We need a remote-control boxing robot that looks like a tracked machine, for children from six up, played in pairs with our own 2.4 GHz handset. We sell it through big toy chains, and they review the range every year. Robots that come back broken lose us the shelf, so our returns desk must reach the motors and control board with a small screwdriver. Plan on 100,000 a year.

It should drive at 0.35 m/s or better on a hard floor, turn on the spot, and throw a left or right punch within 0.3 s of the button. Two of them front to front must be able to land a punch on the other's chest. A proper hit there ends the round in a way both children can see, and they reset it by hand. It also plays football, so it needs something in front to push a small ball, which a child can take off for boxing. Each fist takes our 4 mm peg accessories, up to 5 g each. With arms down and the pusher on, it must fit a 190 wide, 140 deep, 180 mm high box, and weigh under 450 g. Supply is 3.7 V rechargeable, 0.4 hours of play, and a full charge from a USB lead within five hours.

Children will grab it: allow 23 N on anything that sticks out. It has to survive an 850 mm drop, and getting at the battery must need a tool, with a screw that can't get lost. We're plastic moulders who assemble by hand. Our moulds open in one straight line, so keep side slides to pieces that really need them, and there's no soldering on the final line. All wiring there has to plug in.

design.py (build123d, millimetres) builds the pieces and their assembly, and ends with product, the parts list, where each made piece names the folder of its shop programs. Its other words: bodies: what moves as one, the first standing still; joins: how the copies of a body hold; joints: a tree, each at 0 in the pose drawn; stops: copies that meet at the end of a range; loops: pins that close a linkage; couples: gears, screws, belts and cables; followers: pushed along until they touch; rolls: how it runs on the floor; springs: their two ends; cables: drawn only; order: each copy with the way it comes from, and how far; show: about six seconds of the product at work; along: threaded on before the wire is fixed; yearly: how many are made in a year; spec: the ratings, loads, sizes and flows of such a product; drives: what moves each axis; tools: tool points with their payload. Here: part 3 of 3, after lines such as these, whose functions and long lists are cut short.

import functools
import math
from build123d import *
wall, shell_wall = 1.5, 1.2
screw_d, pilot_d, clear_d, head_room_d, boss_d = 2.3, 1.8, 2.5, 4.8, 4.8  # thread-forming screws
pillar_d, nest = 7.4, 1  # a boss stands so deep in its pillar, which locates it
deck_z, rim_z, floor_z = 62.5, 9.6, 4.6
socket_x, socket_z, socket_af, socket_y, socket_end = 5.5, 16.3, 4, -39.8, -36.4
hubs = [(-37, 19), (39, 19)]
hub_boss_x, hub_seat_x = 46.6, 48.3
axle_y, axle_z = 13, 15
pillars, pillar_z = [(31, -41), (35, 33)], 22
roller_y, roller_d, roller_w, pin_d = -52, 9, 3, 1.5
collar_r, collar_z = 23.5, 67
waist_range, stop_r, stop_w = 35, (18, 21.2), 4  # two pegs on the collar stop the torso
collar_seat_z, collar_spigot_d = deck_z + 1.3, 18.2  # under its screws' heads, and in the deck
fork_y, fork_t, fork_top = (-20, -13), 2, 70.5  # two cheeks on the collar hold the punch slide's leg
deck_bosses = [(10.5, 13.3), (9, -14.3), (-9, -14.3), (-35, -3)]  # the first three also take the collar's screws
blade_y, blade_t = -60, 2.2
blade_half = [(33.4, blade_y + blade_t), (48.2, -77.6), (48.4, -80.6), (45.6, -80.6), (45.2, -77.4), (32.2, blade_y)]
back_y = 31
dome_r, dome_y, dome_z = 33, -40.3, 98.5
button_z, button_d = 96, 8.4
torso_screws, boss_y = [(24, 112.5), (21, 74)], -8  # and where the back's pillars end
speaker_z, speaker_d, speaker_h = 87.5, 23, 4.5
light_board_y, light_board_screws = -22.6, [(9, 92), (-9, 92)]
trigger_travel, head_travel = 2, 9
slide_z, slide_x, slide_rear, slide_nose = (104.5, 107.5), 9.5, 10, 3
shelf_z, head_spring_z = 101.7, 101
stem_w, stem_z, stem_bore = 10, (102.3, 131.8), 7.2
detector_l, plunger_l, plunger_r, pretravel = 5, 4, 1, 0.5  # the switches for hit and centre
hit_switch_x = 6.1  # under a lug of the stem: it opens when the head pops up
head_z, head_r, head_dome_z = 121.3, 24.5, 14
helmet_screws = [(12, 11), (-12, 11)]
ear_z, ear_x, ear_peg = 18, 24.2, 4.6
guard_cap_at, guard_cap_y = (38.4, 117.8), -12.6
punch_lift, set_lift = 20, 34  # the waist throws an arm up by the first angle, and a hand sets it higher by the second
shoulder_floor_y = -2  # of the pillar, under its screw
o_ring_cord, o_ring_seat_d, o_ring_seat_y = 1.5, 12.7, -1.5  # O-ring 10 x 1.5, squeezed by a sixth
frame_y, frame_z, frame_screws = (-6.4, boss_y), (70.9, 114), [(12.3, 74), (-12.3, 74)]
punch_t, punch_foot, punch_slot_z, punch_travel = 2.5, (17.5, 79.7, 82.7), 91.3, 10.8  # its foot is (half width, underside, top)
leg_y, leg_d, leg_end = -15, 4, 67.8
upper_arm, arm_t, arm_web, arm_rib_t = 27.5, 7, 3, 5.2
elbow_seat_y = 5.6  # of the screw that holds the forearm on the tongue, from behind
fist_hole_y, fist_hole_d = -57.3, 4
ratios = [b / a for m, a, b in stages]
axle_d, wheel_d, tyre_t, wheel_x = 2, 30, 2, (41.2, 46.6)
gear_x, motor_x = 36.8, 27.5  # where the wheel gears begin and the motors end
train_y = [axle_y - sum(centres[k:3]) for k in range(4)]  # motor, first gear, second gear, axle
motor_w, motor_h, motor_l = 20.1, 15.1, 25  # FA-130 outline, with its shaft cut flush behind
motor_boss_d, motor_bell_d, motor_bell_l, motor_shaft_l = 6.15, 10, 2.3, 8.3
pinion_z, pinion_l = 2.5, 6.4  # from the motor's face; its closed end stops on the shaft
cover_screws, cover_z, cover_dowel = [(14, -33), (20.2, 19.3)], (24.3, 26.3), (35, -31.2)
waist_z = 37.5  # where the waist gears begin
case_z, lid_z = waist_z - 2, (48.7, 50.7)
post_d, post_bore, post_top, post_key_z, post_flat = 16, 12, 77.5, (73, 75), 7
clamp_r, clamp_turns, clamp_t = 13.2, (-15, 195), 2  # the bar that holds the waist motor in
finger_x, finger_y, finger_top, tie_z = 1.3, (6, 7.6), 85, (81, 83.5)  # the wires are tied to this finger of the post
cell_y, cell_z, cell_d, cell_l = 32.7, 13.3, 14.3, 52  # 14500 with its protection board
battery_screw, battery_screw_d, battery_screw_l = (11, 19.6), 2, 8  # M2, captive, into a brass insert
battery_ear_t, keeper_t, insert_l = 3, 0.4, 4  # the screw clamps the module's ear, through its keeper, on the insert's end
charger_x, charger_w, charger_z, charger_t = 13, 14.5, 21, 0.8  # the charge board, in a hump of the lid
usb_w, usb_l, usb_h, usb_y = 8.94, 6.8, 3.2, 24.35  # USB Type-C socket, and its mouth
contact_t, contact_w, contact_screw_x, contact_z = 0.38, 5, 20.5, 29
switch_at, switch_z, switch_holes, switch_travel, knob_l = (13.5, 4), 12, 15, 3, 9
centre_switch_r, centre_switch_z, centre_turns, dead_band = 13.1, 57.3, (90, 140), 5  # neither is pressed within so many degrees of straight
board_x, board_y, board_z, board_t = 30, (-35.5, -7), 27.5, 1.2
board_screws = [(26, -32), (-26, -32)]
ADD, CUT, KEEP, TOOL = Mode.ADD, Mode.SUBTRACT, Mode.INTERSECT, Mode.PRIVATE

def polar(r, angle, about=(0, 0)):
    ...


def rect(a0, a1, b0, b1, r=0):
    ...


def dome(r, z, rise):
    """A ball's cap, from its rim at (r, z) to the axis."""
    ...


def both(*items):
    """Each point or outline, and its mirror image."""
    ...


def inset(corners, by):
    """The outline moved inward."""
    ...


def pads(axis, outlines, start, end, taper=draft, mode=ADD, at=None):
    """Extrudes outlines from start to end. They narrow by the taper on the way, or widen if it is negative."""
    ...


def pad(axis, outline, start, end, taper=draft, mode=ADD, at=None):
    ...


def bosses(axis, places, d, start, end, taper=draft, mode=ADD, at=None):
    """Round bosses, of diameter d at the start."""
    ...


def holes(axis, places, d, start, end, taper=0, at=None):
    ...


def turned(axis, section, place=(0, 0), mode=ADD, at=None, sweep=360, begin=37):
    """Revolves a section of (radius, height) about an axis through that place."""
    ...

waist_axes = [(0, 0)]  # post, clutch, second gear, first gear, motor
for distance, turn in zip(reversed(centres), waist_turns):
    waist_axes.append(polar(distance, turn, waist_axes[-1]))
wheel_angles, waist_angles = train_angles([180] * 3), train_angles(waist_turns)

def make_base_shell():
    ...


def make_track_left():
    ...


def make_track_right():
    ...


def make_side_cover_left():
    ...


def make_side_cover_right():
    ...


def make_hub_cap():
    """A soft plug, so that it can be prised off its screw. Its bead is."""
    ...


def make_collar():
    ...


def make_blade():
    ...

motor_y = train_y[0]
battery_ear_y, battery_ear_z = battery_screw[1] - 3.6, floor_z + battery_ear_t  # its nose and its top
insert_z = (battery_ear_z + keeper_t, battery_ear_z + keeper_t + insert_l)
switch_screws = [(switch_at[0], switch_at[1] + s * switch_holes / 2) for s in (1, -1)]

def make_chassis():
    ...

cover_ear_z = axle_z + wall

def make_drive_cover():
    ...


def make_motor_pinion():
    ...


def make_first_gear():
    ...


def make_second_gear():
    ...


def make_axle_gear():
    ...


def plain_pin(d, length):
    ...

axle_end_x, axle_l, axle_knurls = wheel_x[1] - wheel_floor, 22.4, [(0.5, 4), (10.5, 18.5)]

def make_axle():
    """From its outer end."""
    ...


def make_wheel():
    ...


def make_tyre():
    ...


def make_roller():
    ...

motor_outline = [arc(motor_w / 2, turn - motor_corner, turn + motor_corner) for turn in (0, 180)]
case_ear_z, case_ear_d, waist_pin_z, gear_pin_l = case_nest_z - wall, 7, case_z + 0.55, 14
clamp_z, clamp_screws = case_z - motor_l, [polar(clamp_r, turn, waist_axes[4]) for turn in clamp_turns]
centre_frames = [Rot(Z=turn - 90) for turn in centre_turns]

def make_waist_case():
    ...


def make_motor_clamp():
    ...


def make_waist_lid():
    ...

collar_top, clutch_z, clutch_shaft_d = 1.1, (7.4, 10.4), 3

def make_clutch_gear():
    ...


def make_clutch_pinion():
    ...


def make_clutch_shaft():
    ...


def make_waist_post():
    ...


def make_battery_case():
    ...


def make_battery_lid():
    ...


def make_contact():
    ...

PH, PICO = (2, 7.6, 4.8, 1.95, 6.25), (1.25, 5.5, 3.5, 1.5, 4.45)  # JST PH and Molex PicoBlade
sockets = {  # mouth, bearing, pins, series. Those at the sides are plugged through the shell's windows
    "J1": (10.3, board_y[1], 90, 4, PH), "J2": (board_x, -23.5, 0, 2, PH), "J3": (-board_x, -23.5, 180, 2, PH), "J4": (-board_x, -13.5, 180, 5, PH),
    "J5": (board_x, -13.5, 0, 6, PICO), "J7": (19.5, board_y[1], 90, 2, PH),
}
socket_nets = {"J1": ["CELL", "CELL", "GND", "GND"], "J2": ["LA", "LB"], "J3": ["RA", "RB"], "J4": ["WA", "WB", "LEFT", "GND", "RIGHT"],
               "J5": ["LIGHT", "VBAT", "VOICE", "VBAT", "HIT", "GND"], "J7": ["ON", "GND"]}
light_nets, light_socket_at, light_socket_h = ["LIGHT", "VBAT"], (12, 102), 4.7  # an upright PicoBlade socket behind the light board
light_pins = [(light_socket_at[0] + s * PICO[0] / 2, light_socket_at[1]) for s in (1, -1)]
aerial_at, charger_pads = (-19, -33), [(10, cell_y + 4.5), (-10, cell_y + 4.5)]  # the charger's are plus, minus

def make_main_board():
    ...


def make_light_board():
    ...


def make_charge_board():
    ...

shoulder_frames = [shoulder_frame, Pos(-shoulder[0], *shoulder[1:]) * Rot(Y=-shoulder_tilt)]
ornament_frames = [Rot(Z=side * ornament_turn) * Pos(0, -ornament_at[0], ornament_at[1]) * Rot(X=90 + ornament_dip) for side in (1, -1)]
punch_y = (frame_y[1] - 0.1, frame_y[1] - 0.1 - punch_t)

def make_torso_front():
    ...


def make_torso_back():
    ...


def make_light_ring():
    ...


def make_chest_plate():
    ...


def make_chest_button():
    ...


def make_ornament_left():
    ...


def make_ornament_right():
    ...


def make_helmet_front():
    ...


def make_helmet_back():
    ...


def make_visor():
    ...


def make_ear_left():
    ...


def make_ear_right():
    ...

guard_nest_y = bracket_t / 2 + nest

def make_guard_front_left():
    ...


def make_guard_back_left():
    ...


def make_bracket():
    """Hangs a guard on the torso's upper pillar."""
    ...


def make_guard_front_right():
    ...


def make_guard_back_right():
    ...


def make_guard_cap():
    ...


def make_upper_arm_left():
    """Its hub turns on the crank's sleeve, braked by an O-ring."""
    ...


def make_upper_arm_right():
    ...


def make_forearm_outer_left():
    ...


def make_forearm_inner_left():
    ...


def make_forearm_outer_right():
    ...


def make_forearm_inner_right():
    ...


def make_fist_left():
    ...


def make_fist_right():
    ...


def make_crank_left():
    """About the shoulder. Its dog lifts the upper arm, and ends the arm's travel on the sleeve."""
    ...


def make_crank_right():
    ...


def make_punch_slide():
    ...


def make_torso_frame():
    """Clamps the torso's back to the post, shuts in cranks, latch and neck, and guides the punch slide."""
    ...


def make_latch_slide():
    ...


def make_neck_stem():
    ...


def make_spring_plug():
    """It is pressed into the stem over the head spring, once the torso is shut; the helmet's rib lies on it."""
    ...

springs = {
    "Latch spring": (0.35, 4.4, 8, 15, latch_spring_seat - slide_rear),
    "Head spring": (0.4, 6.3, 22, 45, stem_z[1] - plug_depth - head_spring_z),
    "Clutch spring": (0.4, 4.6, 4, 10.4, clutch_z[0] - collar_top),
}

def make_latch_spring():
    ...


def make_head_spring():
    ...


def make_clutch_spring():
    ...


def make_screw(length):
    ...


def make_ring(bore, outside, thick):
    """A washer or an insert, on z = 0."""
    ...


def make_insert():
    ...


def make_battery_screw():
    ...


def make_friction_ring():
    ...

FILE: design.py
def make_motor():
    with BuildPart() as part:
        pad("z", motor_outline, 0, -motor_l, 0)
        bosses("z", [(0, 0)], motor_bell_d, -motor_l, -motor_l - motor_bell_l, 0)
        bosses("z", [(0, 0)], motor_boss_d, 0, 1.7, 0)
        holes("z", [(0, 0)], axle_d + 0.05, 2, -motor_l)
    return part.part


def make_motor_shaft():
    with BuildPart() as part:
        bosses("z", [(0, 0)], axle_d, -motor_l + 0.1, motor_shaft_l, 0)
    return part.part


def make_cell():
    r = cell_d / 2
    with BuildPart() as part:
        turned("z", [(0, 0), (r - 0.4, 0), (r, 0.5), (r, cell_l - 1.7), (r - 0.4, cell_l - 1.2), (2.55, cell_l - 1.2), (2.55, cell_l), (0, cell_l)])
    return part.part


def make_power_switch():
    with BuildPart() as part:
        pad("z", rect(-2.85, 2.85, -9.75, 9.75), 0, 0.5, 0)
        pad("z", rect(-2.85, 2.85, -5.2, 5.2), 0.5, 5.5, 0)
        pads("z", [rect(-0.8, 0.8, y - 0.25, y + 0.25) for y in (-3, 0, 3)], 5.5, 8.5, 0)
        pad("z", rect(-1.55, 1.55, -1.5 - switch_travel / 2, 1.5 + switch_travel / 2), 0, 1, 0, CUT)
        pad("z", rect(-2.05, 2.05, -4.5, 4.5), 1, 3.1, 0, CUT)
        holes("z", [(0, switch_holes / 2), (0, -switch_holes / 2)], clear_d, 0, 0.5)
    return part.part


def make_power_knob():
    with BuildPart() as part:
        pad("z", rect(-1.5, 1.5, -1.5, 1.5), -knob_l, 1.05, 0)
        pad("z", rect(-2, 2, -2.5, 2.5), 1.05, 3.05, 0)
    return part.part


def make_detector_switch():
    with BuildPart() as part:
        pad("z", rect(-3, 3, -1.9, 1.9), 0, -detector_l, 0)
        holes("z", [(0, 0)], 2.1, 0, -1)
        holes("z", [(0, 0)], 3.1, -1, -1.8 - trigger_travel - 0.5)
    return part.part


def make_detector_plunger():
    with BuildPart() as part:
        turned("z", [(0, -1.8), (1.5, -1.8), (1.5, -1), (plunger_r, -1), dome(plunger_r, plunger_l - plunger_r, plunger_r)])
    return part.part


def make_cable_tie():
    """As it is drawn tight round the post's finger and three wires on each side."""
    loop = rect(-finger_x - 2.6, finger_x + 2.6, *finger_y, 0.5)
    with BuildPart() as part:
        pad("z", inset(loop, -1), *tie_z, 0)
        pad("z", rect(-2.3, 2.3, finger_y[1] + 0.5, finger_y[1] + 4.5), tie_z[0] - 0.9, tie_z[1] + 0.9, 0)
        pad("z", loop, *tie_z, 0, CUT)
    return part.part


def make_speaker():
    with BuildPart() as part:
        turned("z", [(0, 0.8), (10, 0.8), (10, 0), (speaker_d / 2, 0), (speaker_d / 2, 2), (7, 3), (6, speaker_h), (0, speaker_h)])
    return part.part


def make_socket(ways, series):
    """A side-entry socket with its keyed plug in it; the mouth is at x = 0."""
    pitch, length, height, beyond, _ = series
    half = pitch * (ways - 1) / 2 + beyond
    with BuildPart() as part:
        pad("z", rect(-length, 0, -half, half), 0, height, 0)
        pad("x", rect(-half + 0.5, half - 0.5, 0.6, height - 0.8), 0, 1.8, 0)
        pad("z", rect(-3, 0, -0.6, 0.6), height, height - 0.5, 0, CUT)
    return part.part


def make_light_socket():
    """An upright socket with its keyed plug in it."""
    half = PICO[0] / 2 + PICO[3]
    with BuildPart() as part:
        pad("z", rect(-half, half, -1.6, 1.6), 0, light_socket_h - 0.5, 0)
        pad("z", rect(-half + 0.5, half - 0.5, -1.1, 1.1), 0, light_socket_h, 0)
    return part.part


def make_charge_socket():
    """USB Type-C: an opening of 8.34 x 2.56 round its tongue. The mouth is at y = 0."""
    with BuildPart() as part:
        pad("y", rect(-usb_w / 2, usb_w / 2, 0, usb_h, 1.3), 0, usb_l, 0)
        pad("y", rect(-4.17, 4.17, usb_h / 2 - 1.28, usb_h / 2 + 1.28, 1.2), 0, 6.2, 0, CUT)
        pad("y", rect(-3.35, 3.35, usb_h / 2 - 0.35, usb_h / 2 + 0.35), 1.7, usb_l, 0)
    return part.part


# ================================================================ Places

sides = (1, -1)  # left, right
UP, DOWN, LEFT, RIGHT, BACK, FRONT = (0, 0, 1), (0, 0, -1), (1, 0, 0), (-1, 0, 0), (0, 1, 0), (0, -1, 0)
below, behind, ahead = Rot(X=180), Rot(X=-90), Rot(X=90)  # where a screw's head lies
head = Pos(Z=head_z)
elbows = [frame * Pos(X=side * upper_arm) for frame, side in zip(shoulder_frames, sides)]
latch_z, board_top = sum(slide_z) / 2, board_z + board_t
detector_places = [Pos(hit_switch_x, 0, shelf_z - 2), *[frame * Pos(0, centre_switch_r, centre_switch_z) * ahead for frame in centre_frames]]  # hit, centre
hit_pressed = shelf_z - 2 + plunger_l - stem_z[0]


def on_axle(x, y, way):
    return Plane((x, y, axle_z), BACK, (way, 0, 0)).location


def gear_places(k):
    """The k-th gear from the motor, in the left, right and waist drives."""
    return [on_axle(s * gear_x, train_y[k], -s) * Rot(Z=wheel_angles[3 - k]) for s in sides] + [Pos(*waist_axes[4 - k], waist_z) * Rot(Z=waist_angles[4 - k])]


def socket_place(name):
    x, y, bearing, *_ = sockets[name]
    return Pos(x, y, board_top) * Rot(Z=bearing)


motor_places = [on_axle(s * motor_x, motor_y, s) for s in sides] + [Pos(*waist_axes[4], case_z)]
clutch_place = gear_places(3)[2]
pinion_places = [place * Pos(Z=gear_x - motor_x - pinion_z) * below for place in gear_places(0)[:2]] + [gear_places(0)[2] * Pos(Z=case_z + pinion_z - waist_z)]
latch_spring_place, head_spring_place = Pos(0, slide_rear, latch_z) * behind, Pos(Z=head_spring_z)
light_socket_place = Pos(light_socket_at[0], light_board_y + board_t, light_socket_at[1]) * behind
washer_y = punch_y[1] - 0.15

if __name__ == "__main__":
    screw = {length: make_screw(length) for length in (6, 8, 10)}
    hub_cap, guard_cap, bracket, contact, friction_ring = make_hub_cap(), make_guard_cap(), make_bracket(), make_contact(), make_friction_ring()
    motor, motor_shaft, pinion, first_gear, second_gear = make_motor(), make_motor_shaft(), make_motor_pinion(), make_first_gear(), make_second_gear()
    axle, axle_gear, wheel, tyre, motor_socket = make_axle(), make_axle_gear(), make_wheel(), make_tyre(), make_socket(2, PH)
    short_pin, gear_pin = plain_pin(pin_d, 10), plain_pin(pin_d, gear_pin_l)
    detector_switch, detector_plunger = make_detector_switch(), make_detector_plunger()
    pin_places = [on_axle(s * 38.1, train_y[2], -s) for s in sides] + [Pos(*waist_axes[k], waist_pin_z) for k in (2, 3)]
    assembly = Compound(children=[
        make_chassis(),  # Chassis-1
        make_drive_cover(),  # Drive cover-1
        make_base_shell(),  # Base shell-1
        make_track_left(),  # Track left-1
        make_track_right(),  # Track right-1
        make_side_cover_left(),  # Side cover left-1
        make_side_cover_right(),  # Side cover right-1
        *[Pos(s * hub_seat_x, *p) * Rot(Y=90 * s) * hub_cap for s in sides for p in hubs],  # Hub cap
        make_collar(),  # Collar-1
        make_blade(),  # Blade-1
        Pos(0, roller_y, roller_d / 2) * Rot(Y=90) * make_roller(),  # Roller-1
        Pos(-8, roller_y, roller_d / 2) * Rot(Y=90) * plain_pin(pin_d, 16),  # Roller pin-1
        *[place * motor for place in motor_places],  # Motor
        *[place * motor_shaft for place in motor_places],  # Motor shaft
        *[place * pinion for place in pinion_places],  # Motor pinion
        *[place * first_gear for place in gear_places(1)],  # First gear
        *[place * second_gear for place in gear_places(2)],  # Second gear
        *[place * axle_gear for place in gear_places(3)[:2]],  # Axle gear
        *[on_axle(s * 38.1, train_y[1], -s) * short_pin for s in sides],  # Short pin
        *[place * gear_pin for place in pin_places],  # Gear pin
        *[on_axle(s * axle_end_x, axle_y, -s) * axle for s in sides],  # Axle
        *[on_axle(s * wheel_x[0], axle_y, s) * wheel for s in sides],  # Wheel
        *[on_axle(s * (wheel_x[0] + 1.4), axle_y, s) * tyre for s in sides],  # Tyre
        make_waist_case(),  # Waist case-1
        make_waist_lid(),  # Waist lid-1
        clutch_place * make_clutch_shaft(),  # Clutch shaft-1
        clutch_place * make_clutch_gear(),  # Clutch gear-1
        clutch_place * make_clutch_pinion(),  # Clutch pinion-1
        clutch_place * Pos(Z=collar_top) * make_clutch_spring(),  # Clutch spring-1
        make_waist_post(),  # Waist post-1
        make_motor_clamp(),  # Motor clamp-1
        make_battery_case(),  # Battery case-1
        make_battery_lid(),  # Battery lid-1
        Pos(Z=charger_z) * make_charge_board(),  # Charge board-1
        Pos(0, usb_y, charger_z + charger_t) * make_charge_socket(),  # Charge socket-1
        Pos(-cell_l / 2, cell_y, cell_z) * Rot(Y=90) * make_cell(),  # Cell-1
        *[Pos(s * contact_screw_x, cell_y, contact_z) * Rot(Z=90 - 90 * s) * contact for s in sides],  # Contact
        Pos(*switch_at, switch_z) * make_power_switch(),  # Power switch-1
        Pos(*switch_at, switch_z) * Pos(Y=switch_travel / 2) * make_power_knob(),  # Power knob-1
        Pos(Z=board_z) * make_main_board(),  # Main board-1
        socket_place("J1") * make_socket(4, PH),  # Battery socket-1
        *[socket_place(name) * motor_socket for name in ("J2", "J3")],  # Motor socket
        socket_place("J4") * make_socket(5, PH),  # Waist socket-1
        socket_place("J7") * motor_socket,  # Switch socket-1
        socket_place("J5") * make_socket(6, PICO),  # Torso socket-1
        make_torso_front(),  # Torso front-1
        make_torso_back(),  # Torso back-1
        make_torso_frame(),  # Torso frame-1
        make_light_ring(),  # Light ring-1
        light_socket_place * make_light_socket(),  # Light socket-1
        Pos(Y=light_board_y + board_t) * ahead * make_light_board(),  # Light board-1
        Pos(0, back_y - wall, speaker_z) * ahead * make_speaker(),  # Speaker-1
        *[place * detector_switch for place in detector_places],  # Detector switch
        detector_places[0] * Pos(Z=-hit_pressed) * detector_plunger,  # Detector plunger-1
        detector_places[1] * detector_plunger,  # Detector plunger-2
        detector_places[2] * detector_plunger,  # Detector plunger-3
        make_cable_tie(),  # Cable tie-1
        ornament_frames[0] * make_ornament_left(),  # Ornament left-1
        ornament_frames[1] * make_ornament_right(),  # Ornament right-1
        make_chest_plate(),  # Chest plate-1
        Pos(0, dome_y + 1.2, button_z) * ahead * make_chest_button(),  # Chest button-1
        make_latch_slide(),  # Latch slide-1
        latch_spring_place * make_latch_spring(),  # Latch spring-1
        make_neck_stem(),  # Neck stem-1
        head_spring_place * make_head_spring(),  # Head spring-1
        Pos(Z=stem_z[1]) * make_spring_plug(),  # Spring plug-1
        head * make_helmet_front(),  # Helmet front-1
        head * make_helmet_back(),  # Helmet back-1
        head * make_visor(),  # Visor-1
        head * Pos(ear_x, 0, ear_z) * make_ear_left(),  # Ear left-1
        head * Pos(-ear_x, 0, ear_z) * make_ear_right(),  # Ear right-1
        *[Rot(Z=90 - 90 * s) * bracket for s in sides],  # Bracket
        make_guard_front_left(),  # Guard front left-1
        make_guard_back_left(),  # Guard back left-1
        make_guard_front_right(),  # Guard front right-1
        make_guard_back_right(),  # Guard back right-1
        *[Pos(x, guard_cap_y + 2.8, z) * ahead * guard_cap for x, z in both(guard_cap_at)],  # Guard cap
        make_punch_slide(),  # Punch slide-1
        Pos(shoulder_frames[0].position) * make_crank_left(),  # Crank left-1
        Pos(shoulder_frames[1].position) * make_crank_right(),  # Crank right-1
        *[frame * Pos(Y=o_ring_seat_y - o_ring_cord / 2 - 0.1) * behind * friction_ring for frame in shoulder_frames],  # Friction ring
        shoulder_frames[0] * make_upper_arm_left(),  # Upper arm left-1
        shoulder_frames[1] * make_upper_arm_right(),  # Upper arm right-1
        elbows[0] * make_forearm_outer_left(),  # Forearm outer left-1
        elbows[0] * make_forearm_inner_left(),  # Forearm inner left-1
        elbows[1] * make_forearm_outer_right(),  # Forearm outer right-1
        elbows[1] * make_forearm_inner_right(),  # Forearm inner right-1
        Pos(elbows[0].position) * make_fist_left(),  # Fist left-1
        Pos(elbows[1].position) * make_fist_right(),  # Fist right-1
        *[Pos(*p, pillar_z - 2) * below * screw[8] for p in both(*pillars)],  # Chassis screw
        *[Pos(*p, cover_ear_z) * screw[8] for p in both(*cover_screws)],  # Drive screw
        *[Pos(*p, board_top) * screw[6] for p in board_screws],  # Board screw
        *[Pos(*p, switch_z + 0.5) * screw[6] for p in switch_screws],  # Switch screw
        *[Pos(s * contact_screw_x, cell_y, contact_z + contact_t) * screw[6] for s in sides],  # Contact screw
        Pos(*battery_screw, floor_z) * below * make_battery_screw(),  # Battery screw-1
        Pos(*battery_screw, battery_ear_z) * make_ring(battery_screw_d, 4.5, keeper_t),  # Screw keeper-1
        Pos(*battery_screw, insert_z[0]) * below * make_insert(),  # Battery insert-1
        *[Pos(*p, clamp_z - clamp_t) * below * screw[8] for p in clamp_screws],  # Clamp screw
        *[Pos(*p, case_ear_z) * below * screw[10] for p in deck_bosses],  # Waist screw
        *[Pos(*p, collar_seat_z) * screw[6] for p in deck_bosses[:3]],  # Collar screw
        *[Pos(s * hub_seat_x, *p) * Rot(Y=90 * s) * screw[8] for s in sides for p in hubs],  # Hub screw
        *[Pos(x, boss_y + nest + 2, z) * behind * screw[8] for x, z in both(*torso_screws)],  # Torso screw
        *[Pos(x, frame_y[1], z) * ahead * screw[8] for x, z in frame_screws],  # Frame screw
        Pos(0, washer_y, punch_slot_z) * ahead * make_ring(3.2, 7, 0.5),  # Slide washer-1
        Pos(0, washer_y - 0.5, punch_slot_z) * ahead * screw[6],  # Slide screw-1
        *[Pos(x, light_board_y + board_t, z) * behind * screw[6] for x, z in light_board_screws],  # Light screw
        *[head * Pos(x, boss_y + nest + 2, z) * behind * screw[8] for x, z in helmet_screws],  # Helmet screw
        *[Pos(x, guard_nest_y + wall, z) * behind * screw[10] for x, z in both(guard_cap_at)],  # Guard screw
        *[frame * Pos(Y=shoulder_floor_y + 2) * behind * screw[10] for frame in shoulder_frames],  # Shoulder screw
        *[elbow * Pos(Y=elbow_seat_y) * behind * screw[8] for elbow in elbows],  # Elbow screw
    ])


# ================================================================ Product

RED, BLACK, SILVER, WHITE = "#e8232b plastic", "black plastic", "chrome", "white plastic"


def made(material, finish, *names, **more):
    return {name: {"folder": name.lower().replace(" ", "_"), "material": material, "finish": finish, **more} for name in names}


def bought(what, *names, **more):
    return {name: {"bought": what, **more} for name in names}


def pair(*names):
    return [f"{name} {side}" for name in names for side in ("left", "right")]


def copies(name, *numbers):
    return [f"{name}-{n}" for n in numbers]


def point(place, *at):
    return [round(v, 3) for v in (place * Pos(at)).position]


def direction(place, *way):
    return [round(v, 4) for v in (place * Pos(way)).position - place.position]


def put(names, way=None, travel=40, **more):
    return {"put": [names] if isinstance(names, str) else names, **({"from": list(way), "travel": travel} if way else {}), **more}


def group(name, *steps):
    return {"group": name, "steps": list(steps)}


def hinge(name, on, at, axis, **more):
    return {"name": name, "type": "hinge", "on": on, "moves": name, "at": list(at), "axis": list(axis), **more}


def slide(name, on, at, axis, low, high, **more):
    return {**hinge(name, on, at, axis, range=[low, high], **more), "type": "slide"}


def spring(copy, place, first, second):
    return {"copy": copy, "from": [first, point(place, 0, 0, 0)], "to": [second, point(place, 0, 0, springs[copy[:-2]][4])]}


bodies = {
    "base": ["Chassis-1"],
    "roller": ["Roller-1"],
    "power": ["Power knob-1"],
    # The ratchet between clutch gear and pinion jumps at 0.06 (greased) to 0.11 N m (dry) on the waist, before the motor stalls at 0.12; here they turn as one
    "clutch": ["Clutch shaft-1", "Clutch gear-1", "Clutch pinion-1", "Clutch spring-1"],
    "waist": ["Waist post-1", "Torso front-1", "Torso back-1", "Torso frame-1", "Light ring-1", "Light board-1", "Light socket-1", "Speaker-1", "Detector switch-1", "Cable tie-1",
              "Latch spring-1", "Head spring-1", "Slide washer-1", "Slide screw-1", *[f"{name}-1" for name in pair("Ornament", "Guard front", "Guard back")], *copies("Torso screw", 1, 2, 3, 4),
              *[copy for name in ("Bracket", "Guard cap", "Guard screw", "Light screw", "Frame screw", "Shoulder screw") for copy in copies(name, 1, 2)]],
    "punch": ["Punch slide-1"],
    "trigger": ["Latch slide-1", "Chest plate-1", "Chest button-1"],
    "hit plunger": ["Detector plunger-1"],
    "head": ["Neck stem-1", "Spring plug-1", "Helmet front-1", "Helmet back-1", "Visor-1", "Ear left-1", "Ear right-1", *copies("Helmet screw", 1, 2)],
}
plunger_travel = trigger_travel + 0.5
joints = [
    hinge("roller", "base", (0, roller_y, roller_d / 2), LEFT),
    slide("power", "base", (*switch_at, switch_z), BACK, -switch_travel, 0, holds_by=["Power switch-1", "Power knob-1"]),
    hinge("waist", "base", (0, 0, collar_z), UP, range=[-waist_range, waist_range]),
    hinge("clutch", "base", clutch_place.position, UP),
    slide("punch", "waist", (0, sum(punch_y) / 2, punch_slot_z), LEFT, -punch_travel, punch_travel),
    slide("trigger", "waist", (0, 0, latch_z), BACK, 0, trigger_travel),
    slide("hit plunger", "waist", detector_places[0].position, UP, hit_pressed - plunger_travel, hit_pressed),
    slide("head", "waist", (0, 0, head_z), UP, shelf_z - stem_z[0], head_travel, after={"trigger": trigger_travel}, holds_by=["Neck stem-1", "Latch slide-1"]),
]
all_sockets = ["Battery socket-1", "Waist socket-1", "Torso socket-1", "Switch socket-1", *copies("Motor socket", 1, 2)]
joins = [
    ["Roller pin-1", "Chassis-1", "press"],  # it is pushed past the lips of a narrower slot, which keep it in
    ["Blade-1", "Base shell-1", "press"], ["Battery lid-1", "Battery case-1", "weld"], ["Battery insert-1", "Chassis-1", "press"], ["Cable tie-1", "Waist post-1", "tie"],
    ["Clutch pinion-1", "Clutch shaft-1", "press"], ["Gear pin-3", "Waist case-1", "press"], ["Gear pin-4", "Waist case-1", "press"], ["Spring plug-1", "Neck stem-1", "press"],
    *[[socket, "Main board-1", "solder"] for socket in all_sockets], ["Light socket-1", "Light board-1", "solder"], ["Charge socket-1", "Charge board-1", "solder"],
    *[[f"{name}-1", "Torso front-1", "glue"] for name in ("Light ring", *pair("Ornament"))],
    ["Speaker-1", "Torso back-1", "glue"], ["Detector switch-1", "Torso back-1", "glue"], *[[f"{name}-1", "Helmet back-1", "glue"] for name in pair("Ear")],
    ["Chest button-1", "Chest plate-1", "glue"], ["Charge board-1", "Battery lid-1", "glue"],
]
stops = [{"joint": "waist", "at": s * waist_range, "between": ["Torso back-1", "Collar-1"]} for s in sides] + [
    *[{"joint": "punch", "at": s * punch_travel, "between": ["Punch slide-1", "Torso frame-1"]} for s in sides],
    {"joint": "trigger", "at": 0, "between": ["Latch slide-1", "Torso frame-1"]},
    {"joint": "trigger", "at": trigger_travel, "between": ["Chest plate-1", "Torso front-1"]},
    {"joint": "head", "at": head_travel, "between": ["Neck stem-1", "Torso back-1"]},
]
loops = [{"between": ["base", "punch"], "type": "slot", "at": [0, leg_y, (leg_end + fork_top) / 2], "axis": list(UP), "along": list(BACK)}]
couples = [{"follows": "clutch", "drive": "waist", "ratio": -ratios[3], "between": ["Clutch pinion-1", "Waist post-1"]}]
followers = [{"joint": "hit plunger", "between": ["Detector plunger-1", "Neck stem-1"], "toward": 1}]
coils = [spring("Latch spring-1", latch_spring_place, "trigger", "waist"), spring("Head spring-1", head_spring_place, "waist", "head")]
tools, parts_aside = [], []

# The centre switches: the first is pressed while the torso is turned to the right, the second while it is turned to the left
for n, name in ((2, "right plunger"), (3, "left plunger")):
    bodies[name] = [f"Detector plunger-{n}"]
    joints.append(slide(name, "base", detector_places[n - 1].position, direction(detector_places[n - 1], 0, 0, -1), 0, plunger_travel))
    followers.append({"joint": name, "between": [f"Detector plunger-{n}", "Waist post-1"], "toward": -1})
    joins.append([f"Detector switch-{n}", "Waist lid-1", "glue"])

# The three gear trains, from the last wheel back to the motor
for n, (train, output, last) in enumerate([("left", "left wheel", "Axle gear-1"), ("right", "right wheel", "Axle gear-2"), ("waist", "clutch", "Clutch gear-1")], 1):
    for k, gear in ((2, "Second gear"), (1, "First gear"), (0, "Motor pinion")):
        name = f"{train} {gear.lower()}"
        bodies[name] = [f"{gear}-{n}"] + [f"Motor shaft-{n}"] * (k == 0)
        joints.append(hinge(name, "base", gear_places(k)[n - 1].position, UP if train == "waist" else LEFT))
        couples.append({"follows": name, "drive": output, "ratio": -ratios[k], "between": [f"{gear}-{n}", last]})
        output, last = name, f"{gear}-{n}"
    joins.append([f"Motor pinion-{n}", f"Motor shaft-{n}", "press"])

# Wheels and arms, left and right
for n, (side, s, frame, elbow) in enumerate(zip(("left", "right"), sides, shoulder_frames, elbows), 1):
    out, inward, axis = (s, 0, 0), (-s, 0, 0), (0, -s, 0)
    lean_out = direction(frame, 0, 0, 1)
    crank, arm, outer, inner, fist = (f"{name} {side}-1" for name in ("Crank", "Upper arm", "Forearm outer", "Forearm inner", "Fist"))
    bodies[f"{side} wheel"] = [f"{name}-{n}" for name in ("Axle", "Axle gear", "Wheel", "Tyre")]
    bodies[f"{side} crank"], bodies[f"{side} shoulder"] = [crank, f"Friction ring-{n}"], [arm, outer, inner, fist, f"Elbow screw-{n}"]
    joints += [
        hinge(f"{side} wheel", "base", (s * wheel_x[0], axle_y, axle_z), LEFT),
        hinge(f"{side} crank", "waist", frame.position, axis, range=[0, punch_lift]),
        hinge(f"{side} shoulder", f"{side} crank", frame.position, axis, range=[0, set_lift], holds_by=[f"Friction ring-{n}", arm]),
    ]
    followers.append({"joint": f"{side} crank", "between": [crank, "Punch slide-1"], "toward": -1})
    stops += [{"joint": f"{side} crank", "at": at, "between": [crank, "Torso frame-1"]} for at in (0, punch_lift)]
    stops += [{"joint": f"{side} shoulder", "at": at, "between": [arm, crank]} for at in (0, set_lift)]
    tools.append({"on": fist, "at": point(elbow, 0, fist_hole_y, 0), "payload_kg": 0.005})
    joins += [[f"Axle gear-{n}", f"Axle-{n}", "press"], [f"Wheel-{n}", f"Axle-{n}", "press"], [f"Tyre-{n}", f"Wheel-{n}", "press"], [f"Guard cap-{n}", f"Guard front {side}-1", "glue"],
              [outer, inner, "weld"], *[[cap, f"Side cover {side}-1", "press"] for cap in copies("Hub cap", 2 * n - 1, 2 * n)]]
    parts_aside += [
        group(f"{side} motor", put([f"Motor-{n}", f"Motor shaft-{n}"]), put(f"Motor pinion-{n}", out, 10)),
        group(f"{side} first gear", put(f"Short pin-{n}"), put(f"First gear-{n}", inward, 12)),
        group(f"{side} second gear", put(f"Gear pin-{n}"), put(f"Second gear-{n}", inward, 16)),
        group(f"{side} wheel", put(f"Wheel-{n}"), put(f"Tyre-{n}", out, 8)),
        group(f"{side} axle", put(f"Axle-{n}"), put(f"Axle gear-{n}", inward, 16), put(f"@{side} wheel", out, 10)),
        group(f"{side} train", put(f"@{side} motor"), put(f"@{side} first gear", out, 12), put(f"@{side} second gear", inward, 16), put(f"@{side} axle", BACK, 25)),
        group(f"{side} arm", put(arm), put(f"Friction ring-{n}", FRONT, 10), put(crank, FRONT, 15)),
        group(f"{side} forearm", put(inner), put(fist, lean_out, 40), put(outer, lean_out, 25)),
    ]

# The torso's wires are one finished loom. Speaker and hit switch hang on it; its six-way plug drops through the post, and its two-way plug goes to the light board.
# No spring is loaded until the frame shuts it in, and the head spring goes in last, through the top of the stem.
order = [
    *parts_aside,
    group("charger", put("Charge board-1"), put("Charge socket-1", UP, 8)),
    group("battery top", put("Battery lid-1"), put("@charger", DOWN, 10)),
    group("battery", put("Battery case-1"), put("Cell-1", UP, 20), put("@battery top", UP, 10), put("Battery screw-1", DOWN, 12), put("Screw keeper-1", UP, 25)),
    group("board", put("Main board-1"), put(all_sockets, UP, 10)),
    group("clutch", put("Clutch shaft-1"), put("Clutch spring-1", UP, 25), put("Clutch gear-1", UP, 20), put("Clutch pinion-1", UP, 15)),
    group("waist motor", put(["Motor-3", "Motor shaft-3"]), put("Motor pinion-3", UP, 10)),
    group("waist drive", put("Waist case-1"), put(copies("Gear pin", 3, 4), UP, 20), put("@waist motor", DOWN, 40), put("Motor clamp-1", DOWN, 8), put(copies("Clamp screw", 1, 2), DOWN, 12),
          put("First gear-3", UP, 15), put("Second gear-3", UP, 15), put("@clutch", UP, 20), put("Waist lid-1", UP, 25), put("Waist post-1", UP, 30),
          put(["Detector switch-2", "Detector plunger-2"], UP, 35), put(["Detector switch-3", "Detector plunger-3"], UP, 35)),
    group("back", put("Torso back-1"), put("Speaker-1", FRONT), put(["Detector switch-1", "Detector plunger-1"], FRONT, 15), put("Latch spring-1", FRONT, 35)),
    group("lamps", put("Light board-1"), put("Light socket-1", BACK, 8)),
    group("chest", put("Torso front-1"), put("Chest plate-1", FRONT, 15), put("Chest button-1", FRONT, 8), put("Light ring-1", FRONT, 15),
          *[put(f"{name}-1", direction(frame, 0, 0, 1), 10) for name, frame in zip(pair("Ornament"), ornament_frames)],
          put("@lamps", BACK, 30), put(copies("Light screw", 1, 2), BACK, 30)),
    group("body", put("Base shell-1"), put("@waist drive", DOWN, 95), put(copies("Waist screw", 1, 2, 3, 4), DOWN, 50), put("Collar-1", UP, 55), put(copies("Collar screw", 1, 2, 3), UP, 15),
          put("@back", BACK, 60), put("Cable tie-1", in_place="tied"), put("Latch slide-1", FRONT, 20),
          put("Neck stem-1", path=[[0, 0, head_travel - 1], [0, -45, 0]], aside={"Latch slide-1": [0, trigger_travel, 0]}),
          put(copies("Bracket", 1, 2), FRONT, 20), put(["@left arm", "@right arm"], FRONT, 50),
          put("Torso frame-1", FRONT, 40), put(copies("Frame screw", 1, 2), FRONT, 30), put("Punch slide-1", FRONT, 30), put("Slide washer-1", FRONT, 30), put("Slide screw-1", FRONT, 30),
          put("@chest", FRONT, 90), put([*copies("Torso screw", 1, 2, 3, 4), *copies("Shoulder screw", 1, 2)], BACK, 45), put("Head spring-1", UP, 35), put("Spring plug-1", UP, 10)),
    group("roller", put("Roller pin-1"), put("Roller-1", LEFT, 12)),
    group("face", put("Helmet front-1"), put("Visor-1", FRONT, 25)),
    put("Chassis-1"), put("Battery insert-1", DOWN, 10), put("@roller", DOWN, 12),
    put(["@left train", "@right train"], UP), put("Drive cover-1", UP, 20), put(copies("Drive screw", 1, 2, 3, 4), UP, 25),
    put(["Power switch-1", "Power knob-1"], UP, 30), put(copies("Switch screw", 1, 2), UP, 25),
    put(copies("Contact", 1, 2), UP, 25), put(copies("Contact screw", 1, 2), UP, 12),
    put("@board", UP, 10), put(copies("Board screw", 1, 2), UP, 12),
    put("@body", UP, 45), put(copies("Chassis screw", 1, 2, 3, 4), DOWN, 30),
    put("Track left-1", LEFT, 30), put("Side cover left-1", LEFT, 15), put(copies("Hub screw", 1, 2), LEFT, 15), put(copies("Hub cap", 1, 2), LEFT, 8),
    put("Track right-1", RIGHT, 30), put("Side cover right-1", RIGHT, 15), put(copies("Hub screw", 3, 4), RIGHT, 15), put(copies("Hub cap", 3, 4), RIGHT, 8),
    put([f"{name}-1" for name in pair("Guard back")], BACK, 25), put([f"{name}-1" for name in pair("Guard front")], FRONT, 25),
    put(copies("Guard screw", 1, 2), BACK, 25), put(copies("Guard cap", 1, 2), FRONT, 10),
    *[put(f"@{name}", direction(frame, s, 0, 0), 25) for name, frame, s in zip(("left forearm", "right forearm"), shoulder_frames, sides)], put(copies("Elbow screw", 1, 2), BACK, 20),
    put("Helmet back-1", BACK, 35), put(["Ear left-1", "Ear right-1"], FRONT, 20), put("@face", FRONT, 30), put(copies("Helmet screw", 1, 2), BACK, 40),
    put("@battery", DOWN, 25), put("Blade-1", FRONT, 12),
]


def lead(colour, *stations, d=0.8, body="base"):
    """A wire through (point, direction) or (point, direction, body)."""
    return {"d": d, "finish": f"{colour} plastic", "through": [[(*station, body)[2], list(station[0]), list(station[1])] for station in stations]}


def plug(name, pin):
    """Where a wire leaves its plug, and which way."""
    place, (ways, series) = socket_place(name), sockets[name][3:]
    return point(place, 1.8, series[0] * (pin - (ways + 1) / 2), series[2] / 2 - 0.1), direction(place, 1, 0, 0)


def centre_tag(switch, side):
    """Where a wire meets the back of a centre switch, and from where."""
    return point(centre_frames[switch], 1.5 * side, centre_switch_r + detector_l, centre_switch_z + 0.7), direction(centre_frames[switch], 0, -1, 0)


cables = [lead("white", ((*aerial_at, board_top), UP), ((aerial_at[0], -27, board_top + 30), UP))]  # the aerial, whose end is free
for k, (colour, s) in enumerate(zip(("red", "black"), sides)):
    tag_x, tag_z = contact_screw_x - 2.9, contact_z + contact_t + 0.55
    cell_tag = (s * (cell_l / 2 - 2), *polar(cell_d / 2, 50, (cell_y, cell_z)))
    cables += [
        lead("red", plug("J1", 1 + k), ((15 - 1.3 * k, 8, 31), BACK), ((12.6 - 1.3 * k, 26, 30.3), BACK), ((tag_x, cell_y - 1.5 + 2 * k, tag_z), LEFT), d=1),
        lead("black", plug("J1", 3 + k), ((12.2 - 1.3 * k, 8, 31), BACK), ((1, 25.3 - 1.3 * k, 30.5), RIGHT), ((-tag_x, cell_y + 0.5 - 2 * k, tag_z), RIGHT), d=1),
        lead("orange", plug("J7", 2 - k), ((switch_at[0], switch_at[1] + 3 * k, switch_z + 8.5), DOWN)),
        lead(colour, plug("J4", 1 + k), ((-35.5 - 1.6 * k, -5.8, 30.5), BACK), ((-27, -1 + 1.3 * k, 30.5), LEFT), ((-13 + 5 * k, -2.8 + k, 21 + k), (0.6, 0, -1)),
             ((waist_axes[4][0] - 4 + 8 * k, waist_axes[4][1] - motor_h / 2, case_z - motor_l + 2.5), BACK), d=1),
        lead(colour, ((*charger_pads[k], charger_z), (s, 0, -1)), ((s * 16, cell_tag[1], 19.8), (s, 0, 0)), (cell_tag, (s, 0, -0.5)), d=0.6),
    ]
    for name, side in (("J2", 1), ("J3", -1)):
        mouth, way = plug(name, 1 + k if side > 0 else 2 - k)
        cables.append(lead(colour, (mouth, way), ((side * 35.6, mouth[1] + 2.4, 28.8), (0, 1, -1)), ((side * 31, motor_y - 2 + 1.4 * k, 26.2), (-side, 0, 0)),
                           ((side * 11, motor_y - 3 + 6 * k, 26.4), (-side, 0, 0)), ((side * 4.6, motor_y - 3 + 6 * k, axle_z + motor_h / 2), DOWN), d=1))

# The centre switches share their ground
centre_ends = {
    "LEFT": ("green", [((-22.5, 12, 58), (1, 0.5, 0)), centre_tag(1, -1)]),
    "GND": ("black", [((-21.5, 14, 58), (1, 0.5, 0)), centre_tag(1, 1)]),
    "RIGHT": ("green", [((-21, 15.5, 57), (1, 0.7, 0)), ((-5, 23.5, 56.5), LEFT), centre_tag(0, 1)]),
}
for k, (net, (colour, end)) in enumerate(centre_ends.items()):
    mouth, way = plug("J4", socket_nets["J4"].index(net) + 1)
    cables.append(lead(colour, (mouth, way), ((-36, mouth[1], 36), UP), ((-28 - k, -12.5 - 1.4 * k, 50), (0, 0.8, 1)), ((-27.5 - k, 3, 57.5 - 0.6 * k), BACK), *end))
cables.append(lead("black", (centre_tag(1, 1)[0], (-0.4, 1, 0.3)), ((-8, 21, 59), LEFT), (centre_tag(0, -1)[0], (0.5, -1, 0))))

# The loom leaves J5 in a loop that lets its plug come out of the window, and rises through the post, which has 40 mm to twist it in; a tie takes its pull
speaker_tags = [(s * 8.5, back_y - wall - 2.7, speaker_z) for s in sides]
torso_ends = [
    *[(colour, [((9 - k, 13 + k, 90 + k), (1, 0.6, 0.3)), ((20 - k, 15, 96), (0, -0.3, 1)), ((14.4 - k, 2, 110.4), (-0.1, -1, 0.4)), ((14.4 - k, -8, 112), FRONT),
                ((15 - 1.2 * k, -11.4, 106), (-0.2, 0.2, -1)), (point(light_socket_place, light_pins[k][0] - light_socket_at[0], 0, light_socket_h), FRONT)])
      for k, colour in enumerate(("black", "red"))],  # pin for pin to the light board's socket
    *[("blue", [((s * 4, 14, 87), (s * 0.3, 1, -0.2)), (tag, BACK)]) for s, tag in zip(sides, speaker_tags)],
    *[("yellow", [((1.5, 2.6 - 2.6 * k, 90), (1, -0.4, 0.3)), (point(detector_places[0], 0, 1 - 2 * k, -detector_l), UP)]) for k in range(2)],
]
for k, (colour, end) in enumerate(torso_ends):
    mouth, way = plug("J5", k + 1)
    y, x = 0.9 * k - 4, math.copysign(finger_x + 0.85 * abs(2.5 - k), 2.5 - k)
    in_tie = [((x, sum(finger_y) / 2, z), UP) for z in tie_z]
    cables.append(lead(colour, (mouth, way), ((41, mouth[1], 38), UP), ((31, y - 5, 46), (-1, 0.6, 0)), ((20, y, 39), (-0.6, 0, -1)), ((8, y, 33.3), RIGHT), ((1, y, 39), UP), ((0.8 * x, 0.9 * y, 53), UP),
                       *[(*station, "waist") for station in (((1.2 * x, 0.5, 67), UP), ((x, 3, post_top - 1), (0, 0.8, 1)), *in_tie, *end)]))

stall, gear_loss = 0.00225, 0.9  # N m of a motor at the 0.96 A that driver and fuse leave of its 1.2 A, and what each stage passes on


def drive(joint, n, count):
    ratio = math.prod(ratios[:count])
    peak = stall * ratio * gear_loss ** count
    return {"joint": joint, "by": [f"Motor-{n}", f"Motor shaft-{n}"], "rated": round(peak / 3, 3), "peak": round(peak, 3), "speed": round(12000 * 6 / ratio)}


hand_force = 23
fist_middle = point(elbows[0], 0, -50, 0)
loads = [{"on": copy, "newtons": hand_force, "way": list(way), "at": list(at)} for copy, way, at in [
    *[("Fist left-1", way, fist_middle) for way in (DOWN, BACK, RIGHT)],
    ("Ear left-1", RIGHT, point(head, ear_x, 0, ear_z + 17)),
    ("Helmet front-1", UP, point(head, 0, -head_r, head_dome_z)),
    ("Chest plate-1", BACK, (0, dome_y, button_z)),
    ("Blade-1", BACK, (25, blade_y, socket_z)),
    ("Blade-1", UP, (*blade_half[1], 5)),
]]

product = {
    "name": "Remote-control boxing robot",
    "yearly": 100000,
    "pieces": {
        **made("ABS", RED, "Chassis", "Base shell", "Blade", "Wheel", "Torso front", "Torso back", "Chest plate", "Helmet front", "Helmet back",
               *pair("Side cover", "Guard front", "Guard back", "Forearm outer", "Forearm inner")),
        **made("ABS", BLACK, "Guard cap", "Visor", "Battery case", "Battery lid", *pair("Track", "Ear", "Fist")),
        **made("ABS", SILVER, "Collar", "Chest button", *pair("Ornament")),  # vacuum metallised
        **made("ABS", WHITE, "Drive cover", "Waist case", "Waist lid", "Motor clamp", "Torso frame", "Spring plug"),
        **made("PC", "#30e6ee plastic", "Light ring"),
        **made("TPE", RED, "Tyre"),
        **made("TPE", BLACK, "Hub cap"),
        **made("acetal (POM)", WHITE, "First gear", "Axle gear", "Clutch gear", "Waist post", "Punch slide", "Latch slide", "Neck stem"),
        **made("acetal (POM)", BLACK, *pair("Upper arm")),
        **made("PA6-GF30", RED, "Bracket"),
        **made("PA6", BLACK, *pair("Crank")),
        **made("PA6", WHITE, "Motor pinion", "Second gear", "Clutch pinion"),
        **made("cold-heading steel C10C", "nickel", "Axle", "Clutch shaft", "Roller"),
        **made("spring steel", "steel", *springs),
        **made("phosphor bronze", "nickel", "Contact", flexible=True),
        **made("FR4", "green", "Main board", "Light board", "Charge board"),
        **bought("brushed DC motor, size 130, 3.7 V, 12000 rpm, 1.2 A at stall, with knurled shaft 8.3 in front and flush behind, and 100 nF capacitor", "Motor", finish="zinc steel", material="steel", grams=14),
        **bought("brushed DC motor, size 130, 3.7 V, 12000 rpm, 1.2 A at stall, with knurled shaft 8.3 in front and flush behind, and 100 nF capacitor", "Motor shaft", finish="steel", material="steel", grams=0.85),
        **bought("lithium-ion cell 14500, 3.7 V 800 mAh, with tabs, protection board and PTC thermistor", "Cell", finish="blue plastic", material="steel", grams=19),
        **bought("slide switch SPDT 0.5 A 50 V with mounting ears", "Power switch", finish="zinc steel", material="steel", grams=0.9),
        **bought("slide switch SPDT 0.5 A 50 V with mounting ears", "Power knob", finish=BLACK, material="PA6", grams=0.1),
        **bought("detector switch 50 mA 12 V, 0.3 N", "Detector switch", finish=BLACK, material="PA6", grams=0.2),
        **bought("detector switch 50 mA 12 V, 0.3 N", "Detector plunger", finish=WHITE, material="PA6", grams=0.03),
        **bought("speaker 23 mm, 8 ohm 0.5 W", "Speaker", finish="zinc steel", material="steel", grams=3),
        **bought("JST PH socket S2B-PH-K with plug, 2 A", "Motor socket", "Switch socket", finish=WHITE, material="PA6", grams=0.25),
        **bought("JST PH socket S4B-PH-K with plug, 2 A a pin", "Battery socket", finish=WHITE, material="PA6", grams=0.4),
        **bought("JST PH socket S5B-PH-K with plug, 2 A a pin", "Waist socket", finish=WHITE, material="PA6", grams=0.5),
        **bought("Molex PicoBlade socket 53048-0610 with plug, 1 A a pin", "Torso socket", finish=WHITE, material="PA6", grams=0.3),
        **bought("Molex PicoBlade socket 53047-0210 with plug, 1 A a pin", "Light socket", finish=WHITE, material="PA6", grams=0.1),
        **bought("USB Type-C socket GCT USB4125, 6 pins, 5 V 3 A", "Charge socket", finish="steel", material="steel", grams=0.5),
        **bought("cable tie 2.5 x 80", "Cable tie", finish=WHITE, material="PA6", grams=0.15),
        **bought("ORING 10x1.5", "Friction ring"), **bought("ISO7089 M3", "Slide washer"),
        **bought("ISO7045 M2x8", "Battery screw"), **bought("INSERT M2x4", "Battery insert"),
        **bought("nylon retaining washer for M2 screws, 4.5 x 0.4", "Screw keeper", finish=WHITE, material="PA6", grams=0.01,
                 threads=[{"male": False, "d": battery_screw_d, "pitch": 0.4, "from": [0, 0, 0], "to": [0, 0, keeper_t]}]),
        **bought("ISO2338 1.5x10", "Short pin"), **bought("ISO2338 1.5x14", "Gear pin"), **bought("ISO2338 1.5x16", "Roller pin"),
        **bought("TAPPING 2.3x6", "Board screw", "Switch screw", "Contact screw", "Collar screw", "Light screw", "Slide screw"),
        **bought("TAPPING 2.3x8", "Chassis screw", "Drive screw", "Hub screw", "Torso screw", "Helmet screw", "Frame screw", "Clamp screw", "Elbow screw"),
        **bought("TAPPING 2.3x10", "Waist screw", "Guard screw", "Shoulder screw"),
    },
    "bodies": bodies,
    "joins": joins,
    "joints": joints,
    "stops": stops,
    "loops": loops,
    "couples": couples,
    "followers": followers,
    "springs": coils,
    "rolls": {"along": list(FRONT), "wheels": [["left wheel", "Tyre-1"], ["right wheel", "Tyre-2"], ["roller", "Roller-1"]]},
    "drives": [drive("left wheel", 1, 3), drive("right wheel", 2, 3), drive("waist", 3, 4)],
    "tools": tools,
    # Supply: one rail, 3.7 V from the cell through its protection, the contacts, J1 and the main switch Q3, Q4; 1 A in play, 3 A with all motors stalled.
    # The slide switch, on J7, carries only their gate current. A regulator on the main board makes 3.0 V, 60 mA from it for the radio and the controller.
    # Charging: the battery module is taken out and plugged to USB, 5 V; the MCP73831 on its own board gives the cell 260 mA up to 4.2 V.
    # Left wheel motor: driver U3, fuse F1, J2. Right wheel motor: U4 B, F2, J3. Waist motor: U4 A, F3, J4. Drivers 1.5 A a bridge, plugs and 26 AWG wires 2 A.
    # A stalled motor takes 0.96 A, and its resettable fuse, which holds 0.4 A, then opens within a second or two.
    # Two centre switches, on J4, tell to which side the torso is turned. After a punch the motor runs it back at a third of full drive, about 3.5 rad/s,
    # until both are free, and the driver then shorts the motor: it stops in 7 degrees, inside the 10 of the dead band.
    # J5 and six 28 AWG wires through the post: light board (70 mA, switched by Q1), speaker (switched by Q2), hit switch (opens when the head pops up).
    # There is no holding brake, encoder, fan or stop button: the slide switch cuts the drives, and the controller stops them on a hit or a lost signal.
    "cables": cables,
    "order": order,
    "show": [
        {"light": True, "seconds": 0.3},
        {"move": {"roll": 120}, "seconds": 1.2},
        {"move": {"waist": -waist_range}, "seconds": 0.5},
        {"move": {"waist": waist_range}, "seconds": 0.8},
        {"move": {"waist": 0, "left shoulder": set_lift - 10, "right shoulder": set_lift - 10}, "seconds": 0.7},
        {"move": {"waist": -waist_range}, "seconds": 0.4},
        {"move": {"waist": waist_range}, "seconds": 0.8},
        {"move": {"waist": 0, "roll": 60, "left shoulder": 0, "right shoulder": 0}, "seconds": 0.7},
        {"move": {"trigger": trigger_travel}, "seconds": 0.3},
        {"move": {"head": head_travel}, "seconds": 0.4},
        {"light": False, "seconds": 0.4},
    ],
    "spec": {"size": [172, 123, 163], "grams": 340, "volts": 3.7, "run_hours": 0.4, "loads": loads},
}
